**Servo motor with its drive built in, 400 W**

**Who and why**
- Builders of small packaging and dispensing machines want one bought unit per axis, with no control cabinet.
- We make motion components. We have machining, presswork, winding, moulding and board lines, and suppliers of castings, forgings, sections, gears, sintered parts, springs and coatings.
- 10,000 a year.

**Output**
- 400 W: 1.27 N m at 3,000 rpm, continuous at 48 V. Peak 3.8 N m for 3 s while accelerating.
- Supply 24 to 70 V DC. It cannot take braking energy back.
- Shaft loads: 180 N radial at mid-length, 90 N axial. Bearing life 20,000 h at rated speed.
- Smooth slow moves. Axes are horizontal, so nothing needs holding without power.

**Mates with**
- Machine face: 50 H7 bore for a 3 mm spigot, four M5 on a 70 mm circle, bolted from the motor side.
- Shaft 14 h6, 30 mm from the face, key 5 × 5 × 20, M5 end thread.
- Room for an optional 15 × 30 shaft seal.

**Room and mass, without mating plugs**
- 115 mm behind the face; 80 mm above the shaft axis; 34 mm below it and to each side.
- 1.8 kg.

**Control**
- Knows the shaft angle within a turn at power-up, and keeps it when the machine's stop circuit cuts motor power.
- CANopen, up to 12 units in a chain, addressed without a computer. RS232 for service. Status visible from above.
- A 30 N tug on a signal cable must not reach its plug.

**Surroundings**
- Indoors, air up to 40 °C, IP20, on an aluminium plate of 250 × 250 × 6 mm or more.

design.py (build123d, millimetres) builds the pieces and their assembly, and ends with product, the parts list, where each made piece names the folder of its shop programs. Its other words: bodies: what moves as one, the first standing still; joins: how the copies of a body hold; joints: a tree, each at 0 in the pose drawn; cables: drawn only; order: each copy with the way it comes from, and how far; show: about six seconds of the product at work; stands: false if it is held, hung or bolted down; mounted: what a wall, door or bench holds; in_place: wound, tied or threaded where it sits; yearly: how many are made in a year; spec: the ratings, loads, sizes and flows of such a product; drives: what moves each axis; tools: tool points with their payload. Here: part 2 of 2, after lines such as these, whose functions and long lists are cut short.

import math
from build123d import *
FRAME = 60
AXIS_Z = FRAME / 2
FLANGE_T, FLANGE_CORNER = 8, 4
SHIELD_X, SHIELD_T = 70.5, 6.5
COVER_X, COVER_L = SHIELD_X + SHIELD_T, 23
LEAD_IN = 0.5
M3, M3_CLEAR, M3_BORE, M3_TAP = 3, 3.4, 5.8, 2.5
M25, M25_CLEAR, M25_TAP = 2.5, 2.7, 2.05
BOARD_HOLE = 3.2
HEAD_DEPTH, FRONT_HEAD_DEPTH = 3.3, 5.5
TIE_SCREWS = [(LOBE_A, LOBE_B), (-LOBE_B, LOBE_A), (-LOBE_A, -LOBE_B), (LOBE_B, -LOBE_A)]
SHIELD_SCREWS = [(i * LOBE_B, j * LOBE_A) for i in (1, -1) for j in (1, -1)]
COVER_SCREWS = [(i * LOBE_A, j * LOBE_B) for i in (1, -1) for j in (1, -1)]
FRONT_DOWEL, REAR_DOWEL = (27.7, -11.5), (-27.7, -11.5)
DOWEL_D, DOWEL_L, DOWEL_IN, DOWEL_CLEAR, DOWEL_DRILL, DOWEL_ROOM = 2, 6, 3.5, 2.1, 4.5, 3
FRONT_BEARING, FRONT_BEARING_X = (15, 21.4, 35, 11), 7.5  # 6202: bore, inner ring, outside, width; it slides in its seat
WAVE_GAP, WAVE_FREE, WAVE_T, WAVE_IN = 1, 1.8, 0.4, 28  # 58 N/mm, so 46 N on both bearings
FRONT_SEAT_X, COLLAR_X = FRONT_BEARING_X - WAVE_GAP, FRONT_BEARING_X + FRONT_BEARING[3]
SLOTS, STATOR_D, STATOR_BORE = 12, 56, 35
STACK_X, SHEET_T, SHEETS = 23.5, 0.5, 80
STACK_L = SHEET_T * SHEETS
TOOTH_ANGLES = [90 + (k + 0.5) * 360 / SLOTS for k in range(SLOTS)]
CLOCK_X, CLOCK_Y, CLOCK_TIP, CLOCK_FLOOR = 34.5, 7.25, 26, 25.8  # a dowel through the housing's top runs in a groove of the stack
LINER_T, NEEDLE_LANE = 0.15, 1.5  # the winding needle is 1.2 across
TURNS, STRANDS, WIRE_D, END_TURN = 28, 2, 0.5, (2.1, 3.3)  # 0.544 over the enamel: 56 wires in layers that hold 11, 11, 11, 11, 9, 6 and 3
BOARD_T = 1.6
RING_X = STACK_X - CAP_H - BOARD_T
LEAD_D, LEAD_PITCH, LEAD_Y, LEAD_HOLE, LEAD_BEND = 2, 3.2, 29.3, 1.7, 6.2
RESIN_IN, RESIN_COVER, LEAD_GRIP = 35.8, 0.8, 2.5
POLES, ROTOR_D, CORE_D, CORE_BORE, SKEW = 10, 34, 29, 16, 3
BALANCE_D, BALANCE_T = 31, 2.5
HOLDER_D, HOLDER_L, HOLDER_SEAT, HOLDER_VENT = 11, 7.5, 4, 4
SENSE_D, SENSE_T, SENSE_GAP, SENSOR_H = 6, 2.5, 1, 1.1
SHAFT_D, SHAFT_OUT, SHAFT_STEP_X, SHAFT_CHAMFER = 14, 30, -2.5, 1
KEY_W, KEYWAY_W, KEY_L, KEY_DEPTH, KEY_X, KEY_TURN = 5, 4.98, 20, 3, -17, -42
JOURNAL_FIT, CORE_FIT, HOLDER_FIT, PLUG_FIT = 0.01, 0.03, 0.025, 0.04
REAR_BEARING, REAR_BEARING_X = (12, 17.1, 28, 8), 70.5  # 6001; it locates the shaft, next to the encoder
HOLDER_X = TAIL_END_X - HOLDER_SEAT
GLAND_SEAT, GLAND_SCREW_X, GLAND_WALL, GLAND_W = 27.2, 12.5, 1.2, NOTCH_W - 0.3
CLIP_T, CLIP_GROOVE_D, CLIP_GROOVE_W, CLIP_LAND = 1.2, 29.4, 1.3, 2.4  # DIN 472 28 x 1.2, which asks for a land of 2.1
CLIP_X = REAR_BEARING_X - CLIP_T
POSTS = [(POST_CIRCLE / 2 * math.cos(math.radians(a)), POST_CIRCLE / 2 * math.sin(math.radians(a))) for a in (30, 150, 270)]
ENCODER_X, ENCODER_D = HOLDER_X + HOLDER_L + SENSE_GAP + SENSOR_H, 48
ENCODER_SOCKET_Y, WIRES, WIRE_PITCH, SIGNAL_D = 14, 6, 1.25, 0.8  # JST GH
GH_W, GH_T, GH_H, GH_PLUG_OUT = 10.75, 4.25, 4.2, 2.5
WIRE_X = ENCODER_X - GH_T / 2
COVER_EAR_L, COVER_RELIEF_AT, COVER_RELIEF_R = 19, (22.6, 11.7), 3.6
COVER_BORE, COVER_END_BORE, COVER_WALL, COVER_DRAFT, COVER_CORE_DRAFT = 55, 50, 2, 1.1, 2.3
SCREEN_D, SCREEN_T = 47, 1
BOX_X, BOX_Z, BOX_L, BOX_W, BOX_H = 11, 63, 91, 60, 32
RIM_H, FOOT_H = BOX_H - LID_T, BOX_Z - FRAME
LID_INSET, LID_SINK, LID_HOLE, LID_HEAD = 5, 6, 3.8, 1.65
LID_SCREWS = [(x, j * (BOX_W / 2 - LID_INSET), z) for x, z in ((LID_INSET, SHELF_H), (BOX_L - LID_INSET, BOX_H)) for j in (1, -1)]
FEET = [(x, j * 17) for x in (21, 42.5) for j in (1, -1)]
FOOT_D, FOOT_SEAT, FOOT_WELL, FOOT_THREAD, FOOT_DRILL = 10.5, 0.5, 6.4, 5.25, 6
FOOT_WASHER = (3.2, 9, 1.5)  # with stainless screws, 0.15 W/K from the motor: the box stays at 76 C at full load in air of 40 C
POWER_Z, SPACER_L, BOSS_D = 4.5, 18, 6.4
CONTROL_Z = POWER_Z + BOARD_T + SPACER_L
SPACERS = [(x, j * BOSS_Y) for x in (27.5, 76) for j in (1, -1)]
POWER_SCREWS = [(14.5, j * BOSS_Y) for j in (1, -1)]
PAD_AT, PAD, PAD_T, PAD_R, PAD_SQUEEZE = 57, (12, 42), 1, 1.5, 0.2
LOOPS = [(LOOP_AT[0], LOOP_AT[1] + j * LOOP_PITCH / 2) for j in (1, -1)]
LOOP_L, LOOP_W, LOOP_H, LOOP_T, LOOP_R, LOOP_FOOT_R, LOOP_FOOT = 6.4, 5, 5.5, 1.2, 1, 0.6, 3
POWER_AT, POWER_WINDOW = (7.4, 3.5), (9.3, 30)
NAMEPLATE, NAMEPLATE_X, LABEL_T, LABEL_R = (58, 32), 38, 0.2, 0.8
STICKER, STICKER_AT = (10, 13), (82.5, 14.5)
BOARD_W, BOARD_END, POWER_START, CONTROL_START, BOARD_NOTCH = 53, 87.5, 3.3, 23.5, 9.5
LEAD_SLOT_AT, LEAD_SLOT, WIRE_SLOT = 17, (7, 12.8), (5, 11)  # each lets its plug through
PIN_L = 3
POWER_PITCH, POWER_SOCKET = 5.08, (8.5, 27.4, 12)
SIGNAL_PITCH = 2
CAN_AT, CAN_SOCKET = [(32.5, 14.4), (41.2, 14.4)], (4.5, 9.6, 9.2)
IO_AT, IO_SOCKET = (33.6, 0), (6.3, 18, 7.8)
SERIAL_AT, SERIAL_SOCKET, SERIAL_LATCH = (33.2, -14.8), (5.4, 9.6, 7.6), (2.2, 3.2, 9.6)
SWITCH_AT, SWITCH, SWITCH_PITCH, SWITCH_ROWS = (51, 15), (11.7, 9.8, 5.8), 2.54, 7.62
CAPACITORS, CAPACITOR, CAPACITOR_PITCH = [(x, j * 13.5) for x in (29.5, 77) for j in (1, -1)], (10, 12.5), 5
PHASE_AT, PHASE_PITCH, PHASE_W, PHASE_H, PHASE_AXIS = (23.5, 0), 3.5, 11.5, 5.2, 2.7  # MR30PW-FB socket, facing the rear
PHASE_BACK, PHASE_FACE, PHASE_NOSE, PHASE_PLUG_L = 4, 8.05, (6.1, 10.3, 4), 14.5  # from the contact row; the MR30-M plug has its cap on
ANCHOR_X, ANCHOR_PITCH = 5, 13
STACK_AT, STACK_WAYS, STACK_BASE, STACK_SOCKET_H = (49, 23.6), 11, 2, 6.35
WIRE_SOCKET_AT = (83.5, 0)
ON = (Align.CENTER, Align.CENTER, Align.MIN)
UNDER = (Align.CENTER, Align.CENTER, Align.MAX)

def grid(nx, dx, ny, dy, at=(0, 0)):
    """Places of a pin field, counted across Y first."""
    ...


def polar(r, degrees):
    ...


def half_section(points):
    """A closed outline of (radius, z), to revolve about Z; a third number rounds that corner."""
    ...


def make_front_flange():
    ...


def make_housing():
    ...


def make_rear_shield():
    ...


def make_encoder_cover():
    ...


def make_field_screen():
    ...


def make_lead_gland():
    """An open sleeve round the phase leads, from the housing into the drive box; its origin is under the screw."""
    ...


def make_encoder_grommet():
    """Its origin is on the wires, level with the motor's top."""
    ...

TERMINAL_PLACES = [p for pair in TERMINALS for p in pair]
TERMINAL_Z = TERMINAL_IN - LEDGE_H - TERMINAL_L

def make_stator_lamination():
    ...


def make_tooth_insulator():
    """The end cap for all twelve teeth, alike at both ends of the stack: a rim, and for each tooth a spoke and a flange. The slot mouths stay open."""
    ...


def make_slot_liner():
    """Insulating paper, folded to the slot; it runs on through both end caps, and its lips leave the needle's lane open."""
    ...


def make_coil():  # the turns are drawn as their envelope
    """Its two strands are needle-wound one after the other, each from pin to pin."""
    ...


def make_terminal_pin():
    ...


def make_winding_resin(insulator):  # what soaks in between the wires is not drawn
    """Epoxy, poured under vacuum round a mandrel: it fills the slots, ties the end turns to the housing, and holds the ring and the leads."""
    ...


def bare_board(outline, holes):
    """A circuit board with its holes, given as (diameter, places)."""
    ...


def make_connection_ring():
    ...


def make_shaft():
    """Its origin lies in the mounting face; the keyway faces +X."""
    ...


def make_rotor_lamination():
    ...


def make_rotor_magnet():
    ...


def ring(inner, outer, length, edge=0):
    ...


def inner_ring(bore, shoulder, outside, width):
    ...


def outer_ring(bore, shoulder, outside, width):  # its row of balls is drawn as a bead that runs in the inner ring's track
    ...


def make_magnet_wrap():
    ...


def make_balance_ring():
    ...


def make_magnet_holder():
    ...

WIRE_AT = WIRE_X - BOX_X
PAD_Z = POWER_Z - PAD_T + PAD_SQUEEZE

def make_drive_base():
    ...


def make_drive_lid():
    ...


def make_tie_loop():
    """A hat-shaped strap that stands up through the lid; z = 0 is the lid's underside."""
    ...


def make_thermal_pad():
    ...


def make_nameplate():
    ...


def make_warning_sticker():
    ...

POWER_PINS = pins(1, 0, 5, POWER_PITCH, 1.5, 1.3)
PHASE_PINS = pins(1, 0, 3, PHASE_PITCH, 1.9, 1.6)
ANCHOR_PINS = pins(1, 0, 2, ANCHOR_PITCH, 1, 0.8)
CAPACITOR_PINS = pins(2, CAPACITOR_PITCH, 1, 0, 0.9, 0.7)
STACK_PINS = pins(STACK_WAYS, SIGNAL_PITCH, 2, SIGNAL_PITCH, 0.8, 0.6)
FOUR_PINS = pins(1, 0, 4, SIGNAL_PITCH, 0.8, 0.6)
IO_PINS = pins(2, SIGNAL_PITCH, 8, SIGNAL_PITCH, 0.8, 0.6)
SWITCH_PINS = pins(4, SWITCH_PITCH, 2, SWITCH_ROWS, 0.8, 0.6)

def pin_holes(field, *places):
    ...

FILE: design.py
def drive_board_outline(start, slots=False):
    with BuildSketch() as outline:
        with Locations((start, 0)):
            Rectangle(BOARD_END - start, BOARD_W, align=(Align.MIN, Align.CENTER))
        with Locations((BOX_L / 2, 0)):
            with GridLocations(BOX_L, BOX_W, 2, 2):
                Rectangle(2 * BOARD_NOTCH, 2 * BOARD_NOTCH, mode=Mode.SUBTRACT)
        if slots:
            with Locations((LEAD_SLOT_AT, 0)):
                Rectangle(*LEAD_SLOT, mode=Mode.SUBTRACT)
            with Locations((WIRE_AT, 0)):
                Rectangle(*WIRE_SLOT, mode=Mode.SUBTRACT)
        fillet(outline.vertices(), 1.5)
    return outline.sketch


def make_power_board():
    return bare_board(drive_board_outline(POWER_START, slots=True), [
        (BOARD_HOLE, SPACERS + POWER_SCREWS), pin_holes(POWER_PINS, POWER_AT), pin_holes(PHASE_PINS, PHASE_AT), pin_holes(ANCHOR_PINS, (PHASE_AT[0] + ANCHOR_X, PHASE_AT[1])),
        pin_holes(CAPACITOR_PINS, *CAPACITORS), pin_holes(STACK_PINS, STACK_AT)])


def make_control_board():
    return bare_board(drive_board_outline(CONTROL_START), [
        (BOARD_HOLE, SPACERS), pin_holes(FOUR_PINS, *CAN_AT, SERIAL_AT), pin_holes(IO_PINS, IO_AT), pin_holes(SWITCH_PINS, SWITCH_AT), pin_holes(STACK_PINS, STACK_AT)])


def encoder_outline():
    with BuildSketch() as outline:
        Circle(ENCODER_D / 2)
    return outline.sketch


def make_encoder_board():
    return bare_board(encoder_outline(), [(M25_CLEAR, POSTS)])


# ================================================================ bought parts
def pin_field(field, above, below=PIN_L):
    with BuildPart() as part:
        with Locations(*[(*p, -below) for p in grid(*field["grid"])]):
            Cylinder(field["d"] / 2, below + above, align=ON)
    return part.part


def shrouded_header(size, field, wall, keys):
    """An upright pin header in an open shroud; the slots in its rear wall key the plug."""
    with BuildPart() as header:
        Box(*size, align=ON)
        with Locations((0, 0, 2.5)):
            Box(size[0] - 2 * wall, size[1] - 2 * wall, size[2], align=ON, mode=Mode.SUBTRACT)
        with Locations(*[(size[0] / 2, y, size[2]) for y in keys]):
            Box(2 * wall + 0.2, 1.2, size[2] / 2, align=UNDER, mode=Mode.SUBTRACT)
        add(pin_field(field, size[2] - 2))
    return header.part


def make_power_socket():
    with BuildPart() as socket:
        Box(*POWER_SOCKET, align=ON)
        with Locations((0.2, 0, 3.5)):
            Box(POWER_SOCKET[0] - 2, POWER_SOCKET[1] - 1.6, POWER_SOCKET[2], align=ON, mode=Mode.SUBTRACT)
        with Locations(*[(-POWER_SOCKET[0] / 2, y, POWER_SOCKET[2] - 0.3) for _, y in grid(*POWER_PINS["grid"])]):
            Box(0.6, 3.2, 6, align=UNDER, mode=Mode.SUBTRACT)
        add(pin_field(POWER_PINS, POWER_SOCKET[2] - 1.5))
    return socket.part


def make_can_socket():
    return shrouded_header(CAN_SOCKET, FOUR_PINS, 0.6, (-2.5, 2.5))


def make_io_socket():
    return shrouded_header(IO_SOCKET, IO_PINS, 0.7, (-6, 6))


def make_serial_socket():
    with BuildPart() as socket:
        add(shrouded_header(SERIAL_SOCKET, FOUR_PINS, 0.7, (-2.5, 0, 2.5)))
        with Locations((-(SERIAL_SOCKET[0] + SERIAL_LATCH[0]) / 2, -0.5)):
            Box(*SERIAL_LATCH, align=ON)
        chamfer(socket.edges().group_by(Axis.Z)[-1].sort_by(Axis.X)[0], 1.2)
    return socket.part


def make_address_switch():
    with BuildPart() as switch:
        Box(*SWITCH, align=ON)
        with Locations((0, 0, SWITCH[2])):
            with GridLocations(SWITCH_PITCH, 0, 4, 1):
                Box(1.7, 4, 1, align=UNDER, mode=Mode.SUBTRACT)
        add(pin_field(SWITCH_PINS, 1))
    return switch.part


def make_switch_slider():
    with BuildPart() as slider:
        Box(1.6, 2, 2.2, align=ON)
    return slider.part


def make_bus_capacitor():
    with BuildPart() as capacitor:
        Cylinder(CAPACITOR[0] / 2, CAPACITOR[1], align=ON)
        fillet(capacitor.edges().group_by(Axis.Z)[-1], 0.6)
        add(pin_field(CAPACITOR_PINS, 1))
    return capacitor.part


def make_stack_header():
    with BuildPart() as header:
        with Locations((0, 0, 0), (0, 0, SPACER_L - STACK_SOCKET_H - STACK_BASE)):
            Box(STACK_WAYS * SIGNAL_PITCH, 2 * SIGNAL_PITCH, STACK_BASE, align=ON)
        add(pin_field(STACK_PINS, SPACER_L - STACK_SOCKET_H + 4))
    return header.part


def make_stack_socket():
    with BuildPart() as socket:
        Box(STACK_WAYS * SIGNAL_PITCH + 0.4, 2 * SIGNAL_PITCH, STACK_SOCKET_H, align=ON)
        add(pin_field(STACK_PINS, 1))
        with Locations(*[(*p, STACK_SOCKET_H) for p in grid(*STACK_PINS["grid"])]):
            Cylinder(STACK_PINS["d"] / 2, 4.5, align=UNDER, mode=Mode.SUBTRACT)
    return socket.part


def phase_nose():
    """The keyed nose of the MR30 socket."""
    with BuildPart() as nose:
        with BuildSketch(Plane.YZ.offset(PHASE_FACE)) as face:
            with Locations((0, PHASE_AXIS)):
                Rectangle(*PHASE_NOSE[1:])
            chamfer(face.vertices().group_by(Axis.X)[0], 1.2)
        extrude(amount=PHASE_NOSE[0])
    return nose.part


def make_phase_socket():
    """Its origin is under the middle contact; two anchor legs take the plugging force."""
    with BuildPart() as socket:
        with Locations(((PHASE_BACK + PHASE_FACE) / 2, 0)):
            Box(PHASE_FACE - PHASE_BACK, PHASE_W, PHASE_AXIS + PHASE_H / 2, align=ON)
        add(phase_nose())
        add(pin_field(PHASE_PINS, PHASE_AXIS + 0.8))
        with Locations(*[(*p, PHASE_AXIS) for p in grid(*PHASE_PINS["grid"], (PHASE_BACK / 2, 0))]):
            Box(PHASE_BACK, 1.2, 1.2)
        with Locations((ANCHOR_X, 0)):
            Box(1.6, ANCHOR_PITCH + 0.4, PHASE_AXIS, align=ON)
            add(pin_field(ANCHOR_PINS, 1))
    return socket.part


def make_phase_plug():
    with BuildPart() as plug:
        with Locations((PHASE_FACE + PHASE_PLUG_L / 2, 0, PHASE_AXIS)):
            Box(PHASE_PLUG_L, PHASE_W, PHASE_H)
        add(phase_nose(), mode=Mode.SUBTRACT)
    return plug.part


def make_wire_plug(under=0):
    """JST GHR-06V-S; it goes in along -Z and its origin is on the socket's mouth."""
    with BuildPart() as plug:
        Box(GH_W - 2, GH_T - 0.3, GH_PLUG_OUT, align=ON)
        Box(GH_W - 2.6 - under, GH_T - 1.6, 3.2, align=UNDER)
        with Locations((1, GH_T / 2 - 0.8)):
            Box(2, 0.6, 3.2, align=UNDER)
    return plug.part


def make_wire_socket():
    with BuildPart() as socket:
        Box(GH_W, GH_T, GH_H, align=UNDER)
        add(make_wire_plug(PLUG_FIT), mode=Mode.SUBTRACT)
    return socket.part


def chip(length, width, height):
    with BuildPart() as body:
        Box(length, width, height, align=ON)
    return body.part


def screw(d, length, head_d, head_h, kind):
    """A cap, pan or countersunk screw; z = 0 is the face that bears, or the top of a countersunk head."""
    with BuildPart() as part:
        Cylinder(d / 2, length, align=UNDER)
        chamfer(part.edges().group_by(Axis.Z)[0], 0.12 * d)
        top = 0 if kind == "countersunk" else head_h
        if kind == "countersunk":
            revolve(half_section([(0, 0), (head_d / 2, 0, 0.2), (head_d / 2, (head_d - d) / 2 - head_h), (d / 2, -head_h), (0, -head_h)]), Axis.Z)
        else:
            Cylinder(head_d / 2, head_h, align=ON)
            fillet(part.edges().group_by(Axis.Z)[-1], 0.25 if kind == "cap" else 0.55 * head_h)
        with BuildSketch(Plane.XY.offset(top)):
            if kind == "cap":
                RegularPolygon(1.25, 6, major_radius=False)
            else:
                Rectangle(d, 0.22 * d)
                Rectangle(0.22 * d, d)
        extrude(amount=-0.42 * d, mode=Mode.SUBTRACT)
    return part.part


def make_spacer():
    with BuildPart() as spacer:
        with BuildSketch():
            RegularPolygon(2.5, 6, major_radius=False)
        extrude(amount=SPACER_L)
        Cylinder(M3 / 2, 6, align=UNDER)
        with Locations((0, 0, SPACER_L)):
            Hole(M3 / 2, 7)
    return spacer.part


def make_dowel():
    with BuildPart() as dowel:
        Cylinder(DOWEL_D / 2, DOWEL_L, align=ON)
        chamfer(dowel.edges().filter_by(GeomType.CIRCLE), 0.25)
    return dowel.part


def make_key():
    with BuildPart() as key:
        with BuildSketch(Plane.YZ):
            SlotOverall(KEY_L, KEY_W, rotation=90)
        extrude(amount=KEY_W)
        chamfer(key.edges().group_by(Axis.X)[0] + key.edges().group_by(Axis.X)[-1], 0.3)
    return key.part


def make_circlip():
    with BuildPart() as clip:
        with BuildSketch():
            Circle(CLIP_GROOVE_D / 2)
            with Locations((0, 0.6)):
                Circle(12.4, mode=Mode.SUBTRACT)
            with PolarLocations(12.2, 2, start_angle=68, angular_range=88):
                Circle(2.3)
                Circle(1, mode=Mode.SUBTRACT)
            Polygon((0, 0), polar(22, 78), polar(22, 102), align=None, mode=Mode.SUBTRACT)
        extrude(amount=CLIP_T)
    return clip.part


def make_wave_washer():
    """Three waves, drawn at their free height."""
    outer, swing = FRONT_BEARING[2] / 2 - 0.3, (WAVE_FREE - WAVE_T) / 2
    steps = [outer * (k / 4 - 1) * 1.05 for k in range(9)]
    wave = Face.make_surface_from_array_of_points([[Vector(x, y, swing * (1 + (x**3 - 3 * x * y * y) / outer**3)) for x in steps] for y in steps])
    with BuildPart() as washer:
        extrude(wave, amount=WAVE_T, dir=(0, 0, 1))
        Cylinder(outer, 10, mode=Mode.INTERSECT)
        Cylinder(WAVE_IN / 2, 10, mode=Mode.SUBTRACT)
    return washer.part


def make_encoder_magnet():
    with BuildPart() as magnet:
        Cylinder(SENSE_D / 2, SENSE_T, align=ON)
        chamfer(magnet.edges().filter_by(GeomType.CIRCLE), 0.15)
    return magnet.part


# ================================================================ places
def on_axis(x, turn=0):
    """A motor piece's place: its Z along the shaft at x, its Y up."""
    return Pos(0, 0, AXIS_Z) * Location(Plane.YZ.offset(x)) * Rot(0, 0, turn)


def in_box(x, y, z):
    return Pos(BOX_X + x, y, BOX_Z + z)


FLIP = Rot(180, 0, 0)
POWER_TOP, CONTROL_TOP = POWER_Z + BOARD_T, CONTROL_Z + BOARD_T
ENCODER_FACE = on_axis(ENCODER_X) * Rot(0, 180, 0)
ENCODER_MOUTH = ENCODER_FACE * Pos(0, ENCODER_SOCKET_Y + GH_H / 2, GH_T / 2) * Rot(-90, 0, 0)
POWER_MOUTH = in_box(*WIRE_SOCKET_AT, POWER_TOP + GH_H) * Rot(0, 0, 90)
ROWS = [(STACK_X, KEY_TURN), (STACK_X + STACK_L / 2, KEY_TURN + SKEW)]

if __name__ == "__main__":
    stator_lamination, rotor_lamination, insulator, coil = make_stator_lamination(), make_rotor_lamination(), make_tooth_insulator(), make_coil()
    magnet, balance_ring, dowel, tie_loop, spacer = make_rotor_magnet(), make_balance_ring(), make_dowel(), make_tie_loop(), make_spacer()
    capacitor, can_socket, slider, wire_socket, wire_plug = make_bus_capacitor(), make_can_socket(), make_switch_slider(), make_wire_socket(), make_wire_plug()
    tie_screw, foot_screw = screw(M3, 10, 5.5, 3, "cap"), screw(M3, 8, 5.5, 3, "cap")
    cover_screw, board_screw, encoder_screw = screw(M3, 25, 5.6, 2.4, "pan"), screw(M3, 6, 5.6, 2.4, "pan"), screw(M25, 6, 5, 2.1, "pan")
    lid_screw = screw(M3, 6, 5.5, LID_HEAD, "countersunk")
    liner, terminal_pin, foot_washer = make_slot_liner(), make_terminal_pin(), ring(*FOOT_WASHER)
    assembly = Compound(children=[
        on_axis(0) * make_front_flange(),  # Front flange-1
        on_axis(FLANGE_T) * make_housing(),  # Housing-1
        on_axis(SHIELD_X) * make_rear_shield(),  # Rear shield-1
        on_axis(COVER_X) * make_encoder_cover(),  # Encoder cover-1
        on_axis(COVER_X + COVER_L - COVER_WALL - SCREEN_T) * make_field_screen(),  # Field screen-1
        *[on_axis(x) * Pos(*p) * dowel for x, p in ((FLANGE_T + DOWEL_IN - DOWEL_L, FRONT_DOWEL), (SHIELD_X - DOWEL_IN, REAR_DOWEL))],  # Dowel
        Pos(CLOCK_X, CLOCK_Y, AXIS_Z + CLOCK_TIP) * dowel,  # Dowel-3
        *[on_axis(FRONT_HEAD_DEPTH) * Pos(*p) * FLIP * tie_screw for p in TIE_SCREWS],  # Tie screw
        *[on_axis(COVER_X - HEAD_DEPTH) * Pos(*p) * tie_screw for p in SHIELD_SCREWS],  # Tie screw
        *[on_axis(COVER_X + COVER_EAR_L) * Pos(*p) * cover_screw for p in COVER_SCREWS],  # Cover screw
        *[on_axis(STACK_X + k * SHEET_T) * stator_lamination for k in range(SHEETS)],  # Stator lamination
        on_axis(STACK_X) * insulator,  # Tooth insulator-1
        on_axis(STACK_X + STACK_L) * Rot(0, 180, 0) * insulator,  # Tooth insulator-2
        *[on_axis(STACK_X + TERMINAL_Z) * Pos(*p) * terminal_pin for p in TERMINAL_PLACES],  # Terminal pin
        *[on_axis(STACK_X, a) * liner for a in TOOTH_ANGLES],  # Slot liner
        *[on_axis(STACK_X, a) * coil for a in TOOTH_ANGLES],  # Coil
        on_axis(RING_X) * make_connection_ring(),  # Connection ring-1
        on_axis(STACK_X) * make_winding_resin(insulator),  # Winding resin-1
        on_axis(0, KEY_TURN) * make_shaft(),  # Shaft-1
        on_axis(KEY_X, KEY_TURN) * Pos(SHAFT_D / 2 - KEY_DEPTH, 0) * make_key(),  # Key-1
        *[on_axis(x + k * SHEET_T, a) * rotor_lamination for x, a in ROWS for k in range(SHEETS // 2)],  # Rotor lamination
        *[on_axis(x, a + k * 360 / POLES) * magnet for x, a in ROWS for k in range(POLES)],  # Rotor magnet
        on_axis(STACK_X) * make_magnet_wrap(),  # Magnet wrap-1
        *[on_axis(x) * balance_ring for x in (STACK_X - BALANCE_T, STACK_X + STACK_L)],  # Balance ring
        on_axis(FRONT_BEARING_X) * inner_ring(*FRONT_BEARING),  # Front bearing inner ring-1
        on_axis(FRONT_BEARING_X) * outer_ring(*FRONT_BEARING),  # Front bearing outer ring-1
        on_axis(FRONT_SEAT_X - (WAVE_FREE - WAVE_GAP) / 2) * make_wave_washer(),  # Wave washer-1
        on_axis(REAR_BEARING_X) * inner_ring(*REAR_BEARING),  # Rear bearing inner ring-1
        on_axis(REAR_BEARING_X) * outer_ring(*REAR_BEARING),  # Rear bearing outer ring-1
        on_axis(CLIP_X) * make_circlip(),  # Circlip-1
        on_axis(HOLDER_X) * make_magnet_holder(),  # Magnet holder-1
        on_axis(HOLDER_X + HOLDER_L - SENSE_T) * make_encoder_magnet(),  # Encoder magnet-1
        ENCODER_FACE * Pos(0, 0, -BOARD_T) * make_encoder_board(),  # Encoder board-1
        ENCODER_FACE * chip(4.4, 5, SENSOR_H),  # Angle sensor-1
        *[on_axis(ENCODER_X + BOARD_T) * Pos(*p) * encoder_screw for p in POSTS],  # Encoder screw
        ENCODER_MOUTH * wire_socket,  # Encoder socket-1
        POWER_MOUTH * wire_socket,  # Feedback socket-1
        *[mouth * wire_plug for mouth in (ENCODER_MOUTH, POWER_MOUTH)],  # Encoder plug
        Pos(WIRE_X, 0, FRAME) * make_encoder_grommet(),  # Encoder grommet-1
        Pos(GLAND_SCREW_X, 0, AXIS_Z + GLAND_SEAT) * make_lead_gland(),  # Lead gland-1
        Pos(GLAND_SCREW_X, 0, AXIS_Z + GLAND_SEAT + GLAND_WALL) * board_screw,  # Gland screw-1
        in_box(0, 0, 0) * make_drive_base(),  # Drive base-1
        *[in_box(*p, -FOOT_H) * foot_washer for p in FEET],  # Foot washer
        *[in_box(*p, FOOT_SEAT) * foot_screw for p in FEET],  # Base screw
        in_box(PAD_AT, 0, PAD_Z) * make_thermal_pad(),  # Thermal pad-1
        in_box(0, 0, POWER_Z) * make_power_board(),  # Power board-1
        in_box(*POWER_AT, POWER_TOP) * make_power_socket(),  # Power socket-1
        *[in_box(*p, POWER_TOP) * capacitor for p in CAPACITORS],  # Bus capacitor
        in_box(*PHASE_AT, POWER_TOP) * make_phase_socket(),  # Phase socket-1
        in_box(*PHASE_AT, POWER_TOP) * make_phase_plug(),  # Phase plug-1
        in_box(*STACK_AT, POWER_TOP) * make_stack_header(),  # Stack header-1
        *[in_box(*p, POWER_TOP) * spacer for p in SPACERS],  # Spacer

        *[in_box(*p, POWER_TOP) * board_screw for p in POWER_SCREWS],  # Board screw
        in_box(0, 0, CONTROL_Z) * make_control_board(),  # Control board-1
        in_box(*STACK_AT, CONTROL_Z) * FLIP * make_stack_socket(),  # Stack socket-1
        *[in_box(*p, CONTROL_TOP) * can_socket for p in CAN_AT],  # CAN socket
        in_box(*IO_AT, CONTROL_TOP) * make_io_socket(),  # Signal socket-1
        in_box(*SERIAL_AT, CONTROL_TOP) * make_serial_socket(),  # Serial socket-1
        in_box(*SWITCH_AT, CONTROL_TOP) * make_address_switch(),  # Address switch-1
        *[in_box(x, y + 1, CONTROL_TOP + SWITCH[2] - 1) * slider for x, y in grid(4, SWITCH_PITCH, 1, 0, SWITCH_AT)],  # Switch slider
        *[in_box(*p, CONTROL_TOP) * board_screw for p in SPACERS],  # Board screw
        in_box(0, 0, 0) * make_drive_lid(),  # Drive lid-1
        *[in_box(*p, RIM_H) * tie_loop for p in LOOPS],  # Tie loop
        *[in_box(x, y, z + LID_HEAD - (LID_SINK - M3) / 2) * lid_screw for x, y, z in LID_SCREWS],  # Lid screw
        Pos(NAMEPLATE_X, -FRAME / 2, AXIS_Z) * Rot(90, 0, 0) * make_nameplate(),  # Nameplate-1
        in_box(*STICKER_AT, BOX_H) * make_warning_sticker(),  # Warning sticker-1
    ])


def copies(name, last, first=1):
    return [f"{name}-{k}" for k in range(first, last + 1)]


def made(material, finish, **more):
    return {"material": material, "finish": finish, **more}


def bought(name, finish, material, grams, **more):
    return {"bought": name, "finish": finish, "material": material, "grams": grams, **more}


def thread(male, start, end):
    return {"male": male, "d": M3, "pitch": 0.5, "from": [0, 0, start], "to": [0, 0, end]}


def put(names, way, travel):
    return {"put": [names] if isinstance(names, str) else names, "from": way, "travel": travel}


def first(*names):
    return {"put": list(names)}


BLACK, WHITE = "#1c1c1c paint", "#f6efdc plastic"
MADE = {
    "Front flange": made("aluminium A380", "aluminium", inside=BLACK),  # its four edges are black too; only the face, pilot and seats stay bright
    "Housing": made("aluminium 6063-T6", BLACK),
    "Rear shield": made("aluminium A380", BLACK),
    "Encoder cover": made("aluminium A380", BLACK),
    "Field screen": made("galvanised steel DX51D", "zinc steel"),
    "Stator lamination": made("electrical steel M400-50A", "steel"),
    "Tooth insulator": made("PPS-GF40", "#8a6f4d plastic"),
    "Connection ring": made("FR4", "green plastic"),
    "Shaft": made("steel C45", "steel"),
    "Rotor lamination": made("electrical steel M400-50A", "steel"),
    "Balance ring": made("brass C360", "brass"),
    "Magnet holder": made("brass C360", "brass"),
    "Encoder board": made("FR4", "green plastic"),
    "Encoder grommet": made("rubber EPDM", "black rubber"),
    "Lead gland": made("PA6-GF30 V0", "black plastic"),
    "Drive base": made("aluminium A380", BLACK),
    "Thermal pad": made("silicone", "#7d93b2 rubber"),  # a soft, ceramic-filled grade of 3 W/m K
    "Power board": made("FR4", "green plastic"),
    "Control board": made("FR4", "green plastic"),
    "Drive lid": made("steel DC01", BLACK),
    "Tie loop": made("steel DC01", BLACK),
    "Nameplate": made("PET", "#d6d6cc plastic"),
    "Warning sticker": made("PET", "#d8503c plastic"),
}
PHASE_PAIR, SWITCH_UNIT = "MR30 connector, 3 poles, 15 A, 30 A peak", "DIP switch, 4 poles, 2.54 mm"
BOUGHT = {
    # Every screw and spacer goes in with medium-strength threadlocker
    "Dowel": {"bought": "ISO2338 2x6"},
    "Tie screw": {"bought": "ISO4762 M3x10", "finish": "blackened steel"},
    "Cover screw": {"bought": "ISO7045 M3x25", "finish": "blackened steel"},
    "Encoder screw": {"bought": "ISO7045 M2.5x6"},
    "Gland screw": {"bought": "ISO7045 M3x6", "finish": "copper"},
    "Base screw": {"bought": "ISO4762 M3x8", "finish": "stainless steel"},
    "Foot washer": bought("glass-epoxy insulating washer M3, 3.2 x 9 x 1.5", "black plastic", "FR4", 0.15),
    "Board screw": {"bought": "ISO7045 M3x6"},
    "Lid screw": bought("countersunk screw ISO 7046 M3x6", "blackened steel", "steel", 0.4, threads=[thread(True, -LID_HEAD, -6)]),
    "Spacer": bought("hexagon spacer M3 x 18, male and female", "brass", "brass", 3.2, threads=[thread(True, 0, -6), thread(False, SPACER_L, SPACER_L - 7)]),
    "Key": bought("parallel key DIN 6885 A 5x5x20", "steel", "steel", 3.7),
    # Both bearings are shielded and greased for life (2Z, C3)
    "Front bearing inner ring": {"bought": "BEARING 6202"},
    "Front bearing outer ring": {"bought": "BEARING 6202"},
    "Rear bearing inner ring": {"bought": "BEARING 6001"},
    "Rear bearing outer ring": {"bought": "BEARING 6001"},
    "Circlip": bought("circlip DIN 472 28x1.2", "blackened steel", "spring steel", 1.8, flexible=True),
    "Wave washer": bought("wave spring washer 28 x 34.4 x 0.4, 1.8 high, for a 6202 bearing", "blackened steel", "spring steel", 1, flexible=True),
    "Coil": bought(f"enamelled copper wire {WIRE_D} mm, grade 1, class 180, {TURNS} turns of {STRANDS} strands", "copper", "copper", 10),
    "Slot liner": bought(f"aramid-polyester slot insulating paper (NMN) {LINER_T} mm, class F", WHITE, "aramid paper", 0.18),
    "Terminal pin": bought("bobbin pin 0.8 x 6 with a knurled foot, tinned brass", "tin", "brass", 0.03),  # the knurl is not drawn
    "Winding resin": bought("epoxy potting compound, class F, 0.8 W/m K", "#3a2f2a plastic", "epoxy", 22),
    "Rotor magnet": bought("NdFeB N48SH arc magnet 20 x 8.5 x 2.5", "nickel steel", "NdFeB", 2.6),
    "Magnet wrap": bought("glass banding tape 0.1 mm, resin-impregnated", "#c9b26b plastic", "glass fibre", 0.8),
    "Encoder magnet": bought("NdFeB N35SH disc 6 x 2.5, magnetised across its diameter", "nickel steel", "NdFeB", 0.5),
    "Angle sensor": bought("MT6835 magnetic angle sensor, TSSOP-16, 3.3 V", "black plastic", "epoxy", 0.1),
    "Encoder socket": bought("JST SM06B-GHS-TB header, side entry", WHITE, "PA6", 0.3),
    "Feedback socket": bought("JST BM06B-GHS-TBT header, top entry", WHITE, "PA6", 0.3),
    "Encoder plug": bought("JST GHR-06V-S plug", WHITE, "PBT", 0.2),
    "Power socket": bought("terminal block header 5.08 mm, 5 poles, upright, high-current, 24 A 400 V", "black plastic", "PA6", 2.6),
    "Bus capacitor": bought("polymer electrolytic capacitor 47 uF 100 V, 10 x 12.5, 2 A ripple, 125 C", "aluminium", "aluminium", 1.5),
    "Phase socket": bought(PHASE_PAIR + ", board socket MR30PW-FB", "#e8b820 plastic", "PA6", 1.8),
    "Phase plug": bought(PHASE_PAIR + ", plug MR30-M", "#e8b820 plastic", "PA6", 1.4),
    "Stack header": bought("stacking pin header 2.0 mm, 2 x 11", "black plastic", "PA6", 1.4),
    "Stack socket": bought("pin socket 2.0 mm, 2 x 11", "black plastic", "PA6", 1),
    "CAN socket": bought("shrouded header 2.0 mm, 4 poles, tall", WHITE, "PA6", 0.4),
    "Signal socket": bought("shrouded header 2.0 mm, 2 x 8 poles", WHITE, "PA6", 1.1),
    "Serial socket": bought("shrouded header 2.0 mm, 4 poles, with catch", WHITE, "PA6", 0.4),
    "Address switch": bought(SWITCH_UNIT, "#2a6fe0 plastic", "PBT", 0.9),
    "Switch slider": bought(SWITCH_UNIT, "white plastic", "PBT", 0.01),
}

STATOR_SHEETS, ROTOR_SHEETS = copies("Stator lamination", SHEETS), copies("Rotor lamination", SHEETS)
INSULATORS, COILS, MAGNETS = copies("Tooth insulator", 2), copies("Coil", SLOTS), copies("Rotor magnet", 2 * POLES)
LINERS, TERMINAL_PINS, FOOT_WASHERS = copies("Slot liner", SLOTS), copies("Terminal pin", 2 * SLOTS), copies("Foot washer", len(FEET))
ON_POWER_BOARD = ["Power socket-1", *copies("Bus capacitor", 4), "Phase socket-1", "Stack header-1", "Feedback socket-1"]
ON_CONTROL_BOARD = [*copies("CAN socket", 2), "Signal socket-1", "Serial socket-1", "Address switch-1"]
FRONT, REAR, UP, DOWN = [-1, 0, 0], [1, 0, 0], [0, 0, 1], [0, 0, -1]
KEY_WAY = [0, *polar(1, KEY_TURN)]


def phase_lead(k, colour):
    """Out of the resin, up through the gland, over the socket, and round into the plug by a loop that gives it its travel."""
    y, z, plug_y, plug_z = (k - 1) * LEAD_PITCH, AXIS_Z + LEAD_Y, (k - 1) * PHASE_PITCH, BOX_Z + POWER_TOP + PHASE_AXIS
    start, end = RING_X + BOARD_T, BOX_X + PHASE_AT[0] + PHASE_FACE + PHASE_PLUG_L
    rise, over = start + LEAD_GRIP + LEAD_BEND, plug_z + PHASE_H / 2 + LEAD_D
    return {"d": LEAD_D, "finish": colour + " rubber", "through": [
        ["frame", [start, y, z], REAR], ["frame", [start + LEAD_GRIP, y, z], REAR], ["frame", [rise, y, z + LEAD_BEND], UP], ["frame", [rise, y, over - LEAD_BEND], UP],
        ["frame", [rise + LEAD_BEND, y, over], REAR], ["frame", [end, plug_y, plug_z + 2 * LEAD_BEND], REAR],
        ["frame", [end + LEAD_BEND, plug_y, plug_z + LEAD_BEND], DOWN], ["frame", [end, plug_y, plug_z], FRONT]]}


def encoder_wire(k, colour):
    y, plug_x, plug_z = (k - (WIRES - 1) / 2) * WIRE_PITCH, BOX_X + WIRE_SOCKET_AT[0], BOX_Z + POWER_TOP + GH_H + GH_PLUG_OUT
    bend = (plug_x - WIRE_X) / 2
    return {"d": SIGNAL_D, "finish": colour + " rubber", "through": [
        ["frame", [WIRE_X, y, AXIS_Z + ENCODER_SOCKET_Y + GH_H / 2 + GH_PLUG_OUT], UP], ["frame", [WIRE_X, y, FRAME], UP], ["frame", [WIRE_X, y, plug_z + 2], UP],
        ["frame", [WIRE_X + bend, y, plug_z + 2 + bend], REAR], ["frame", [plug_x, y, plug_z + 2], DOWN], ["frame", [plug_x, y, plug_z], DOWN]]}


product = {
    "name": "Integrated servo motor, 400 W, 60 mm flange",
    "yearly": 10000,
    "pieces": {**{name: {"folder": name.lower().replace(" ", "_"), **facts} for name, facts in MADE.items()}, **BOUGHT},
    "bodies": {
        "frame": ["Housing-1"],
        "rotor": ["Shaft-1", "Key-1", *ROTOR_SHEETS, *MAGNETS, "Magnet wrap-1", *copies("Balance ring", 2), "Front bearing inner ring-1", "Rear bearing inner ring-1", "Magnet holder-1", "Encoder magnet-1"]},
    "joins": [
        *[[a, b, "glue"] for stack in (STATOR_SHEETS, ROTOR_SHEETS) for a, b in zip(stack, stack[1:])],  # bonding varnish
        *[[sheet, "Housing-1", "press"] for sheet in STATOR_SHEETS],
        *[[sheet, "Shaft-1", "press"] for sheet in ROTOR_SHEETS],
        *[join for k, pin in enumerate(TERMINAL_PINS) for join in ([pin, INSULATORS[0], "press"], [pin, COILS[k // 2], "solder"], [pin, "Connection ring-1", "solder"])],
        *[[name, cap, "tie"] for name in COILS for cap in INSULATORS],
        *[[name, "Winding resin-1", "glue"] for name in (*COILS, *LINERS, *INSULATORS, "Connection ring-1", "Housing-1")],
        *[["Magnet wrap-1", name, "glue"] for name in MAGNETS],  # each magnet is also bonded to the forty laminations under it
        *[[name, "Shaft-1", "press"] for name in ("Key-1", *copies("Balance ring", 2), "Front bearing inner ring-1", "Rear bearing inner ring-1", "Magnet holder-1")],
        ["Encoder magnet-1", "Magnet holder-1", "glue"],
        ["Dowel-3", "Housing-1", "press"], *[[name, "Drive base-1", "glue"] for name in FOOT_WASHERS],
        ["Field screen-1", "Encoder cover-1", "glue"], ["Thermal pad-1", "Drive base-1", "glue"],  # the pad by its own tacky face
        *[[name, "Encoder board-1", "solder"] for name in ("Angle sensor-1", "Encoder socket-1")],
        *[[name, "Power board-1", "solder"] for name in ON_POWER_BOARD],
        *[[name, "Control board-1", "solder"] for name in (*ON_CONTROL_BOARD, "Stack socket-1")],
        ["Encoder plug-1", "Encoder socket-1", "press"], ["Encoder plug-2", "Feedback socket-1", "press"],  # each plug has its own latch
        ["Phase plug-1", "Phase socket-1", "press"],
        *[[name, "Drive lid-1", "weld"] for name in copies("Tie loop", 2)],
        ["Nameplate-1", "Housing-1", "glue"], ["Warning sticker-1", "Drive lid-1", "glue"]],
    "joints": [{"name": "shaft", "type": "hinge", "on": "frame", "moves": "rotor", "at": [0, 0, AXIS_Z], "axis": REAR}],
    "drives": [{"joint": "shaft", "by": ["Stator lamination-20", "Rotor magnet-1"], "rated": 1.27, "peak": 3.8, "speed": 3000 * 6, "brake": False}],
    "tools": [{"on": "Shaft-1", "at": [-SHAFT_OUT / 2, 0, AXIS_Z], "payload_kg": 18}],  # it carries nothing of its own: this is the rated radial load of 180 N
    # Rails
    #   DC bus      24 to 70 V from outside, Power socket poles 1 (plus) and 2, behind a slow 20 A fuse; 10 A at 400 W and 48 V, 25 A while it speeds up at peak torque. The machine's stop button opens a contactor in this line.
    #               A 100 V MOSFET wired as a blocking diode, 3 milliohm when hot, follows the socket on the power board, so that no braking energy reaches the supply.
    #               The chopper comes in at 73 V. At 77 V the processor's comparator shorts the motor through the low switches, without software, so that no more energy comes back.
    #               A 5 kW surge diode holds what is left under 100 V, up to 23 A; no part on the bus is rated lower.
    #   Logic feed  24 V, 0.2 A from outside, poles 3 and 2. It and the bus feed the converters by a diode each and a 1 A fuse, so position and CAN outlive a stop.
    #   12 V, 0.3 A from the LM5164 on the power board: three gate drivers and the chopper's driver.
    #   3.3 V, 0.5 A from the TPS54202 on the power board: current amplifiers and encoder, and the control board through the stack header.
    # Loads and inputs
    #   Motor       10 A rms, 30 A rms for 3 s (20 K in the winding), from six 100 V MOSFETs, by the phase plug, three 1.5 mm2 PTFE leads and the connection ring.
    #               An I2t limit on the measured currents guards winding and plug, as is usual in this frame size.
    #   Encoder     MT6835, by six wires (3.3 V, ground, SPI) to the power board, and on through the stack header to the STM32G431.
    #   Chopper     an eighth MOSFET switches an outside braking resistor on poles 4 and 5. There is no holding brake and no fan.
    #   Sensors     two phase shunts (55 A either way), bus divider and thermistor on the power board, to the processor's converters.
    #   Enable, quick stop and limit switches: four isolated inputs on the signal socket.
    # The case is earthed to the machine through the flange's bare face.
    "cables": [*[phase_lead(k, colour) for k, colour in enumerate(("red", "blue", "yellow"))],
               *[encoder_wire(k, colour) for k, colour in enumerate(("red", "black", "white", "green", "yellow", "blue"))]],
    "order": [
        {"group": "front cap", "steps": [first(INSULATORS[0]), put(TERMINAL_PINS, FRONT, 6)]},
        {"group": "stator", "steps": [
            first(STATOR_SHEETS[0]), *[put(name, REAR, 2) for name in STATOR_SHEETS[1:]],
            put("@front cap", FRONT, 5), put(INSULATORS[1], REAR, 5), put(LINERS, REAR, 48),
            *[{"put": [name], "in_place": "wound"} for name in COILS], put("Connection ring-1", FRONT, 5)]},  # the ring comes with its leads and plug on, which run along the housing's notch
        {"group": "wound housing", "steps": [
            first("Housing-1"), put("Dowel-3", UP, 8), put("@stator", FRONT, 65), {"put": ["Winding resin-1"], "in_place": "poured"}, put("Dowel-1", FRONT, 6), put("Dowel-2", REAR, 6)]},
        {"group": "rotor core", "steps": [first(ROTOR_SHEETS[0]), *[put(name, REAR, 2) for name in ROTOR_SHEETS[1:]]]},
        {"group": "rotor", "steps": [
            first("Shaft-1"), put("Balance ring-1", REAR, 65), put("@rotor core", REAR, 62),
            *[put(name, [0, *polar(1, ROWS[k // POLES][1] + k * 360 / POLES)], 6) for k, name in enumerate(MAGNETS)],
            put("Balance ring-2", REAR, 22), {"put": ["Magnet wrap-1"], "in_place": "wound"},
            put(["Front bearing inner ring-1", "Front bearing outer ring-1"], FRONT, 50),  # pressed by its inner ring
            put("Magnet holder-1", REAR, 14)]},
        {"group": "rear end", "steps": [first("Rear shield-1"), put(["Rear bearing inner ring-1", "Rear bearing outer ring-1"], FRONT, 14), put("Circlip-1", FRONT, 6)]},
        # The shaft's output end stands in a bush on the anvil, and the housing on a pilot ring round it. A sleeve through the shield
        # presses the rear inner ring home while the front bearing is still free, so that no force passes the balls
        {"group": "motor", "steps": [first("@rotor"), put("@wound housing", REAR, 85), put("@rear end", REAR, 22), put(copies("Tie screw", 8, 5), REAR, 16)]},
        {"group": "base", "steps": [first("Drive base-1"), put(FOOT_WASHERS, DOWN, 4)]},
        {"group": "encoder", "steps": [first("Encoder board-1"), put("Angle sensor-1", FRONT, 5), put("Encoder socket-1", FRONT, 5), put("Encoder plug-1", UP, 10)]},
        {"group": "cover", "steps": [first("Encoder cover-1"), put("Field screen-1", FRONT, 24)]},
        {"group": "power stage", "steps": [first("Power board-1"), *[put(name, UP, 6) for name in ON_POWER_BOARD]]},
        {"group": "controller", "steps": [first("Control board-1"), *[put(name, UP, 6) for name in ON_CONTROL_BOARD[:-1]],
                                          put(["Address switch-1", *copies("Switch slider", 4)], UP, 6), put("Stack socket-1", DOWN, 6)]},
        {"group": "lid", "steps": [first("Drive lid-1"), put(copies("Tie loop", 2), DOWN, 10)]},
        first("Front flange-1"),
        put("Wave washer-1", REAR, 14), put("@motor", REAR, 52), put(copies("Tie screw", 4), FRONT, 18), put("Encoder magnet-1", REAR, 8),
        put("@encoder", REAR, 10), put(copies("Encoder screw", 3), REAR, 8),
        put("@cover", REAR, 20), put(copies("Cover screw", 4), REAR, 32),
        put("Encoder grommet-1", UP, 5), put("Lead gland-1", UP, 6), put("Gland screw-1", UP, 9),  # both plugs pass up through gland or grommet, base and board on their leads
        put("@base", UP, 10), put(copies("Base screw", 4), UP, 40), put("Thermal pad-1", UP, 30),
        put("@power stage", UP, 30), put(copies("Board screw", 2), UP, 32), put(copies("Spacer", 4), UP, 32),
        {"put": ["Phase plug-1"], "path": [[PHASE_NOSE[0] + LEAD_IN, 0, 0], [0, 0, 28]]}, put("Encoder plug-2", UP, 26),
        put("@controller", UP, 16), put(copies("Board screw", 6, 3), UP, 14),
        put("@lid", UP, 12), put(copies("Lid screw", 4), UP, 8),
        put("Nameplate-1", [0, -1, 0], 5), put("Warning sticker-1", UP, 5), put("Key-1", KEY_WAY, 6)],
    "show": [{"move": {"shaft": 180}, "seconds": 1}, {"move": {"shaft": 90}, "seconds": 0.7}, {"move": {"shaft": 1170}, "seconds": 2.5, "steady": True}, {"move": {"shaft": 0}, "seconds": 1.8}],
    "stands": False,
    "mounted": ["Front flange-1"],
    "spec": {
        "size": [SHAFT_OUT + BOX_X + BOX_L, FRAME, BOX_Z + BOX_H + LOOP_H],
        "grams": 1600,
        "mates": [["Front flange-1", "PCD 70"], ["Shaft-1", "M5"]],
        "volts": 48, "watts": 400, "ip": 20,
        "loads": [{"on": "Shaft-1", "newtons": 180, "way": DOWN, "at": [-SHAFT_OUT / 2, 0, AXIS_Z]}, {"on": "Shaft-1", "newtons": 90, "way": REAR, "at": [-SHAFT_OUT, 0, AXIS_Z]},
                  {"joint": "shaft", "newton_metres": 3.8}]},
}
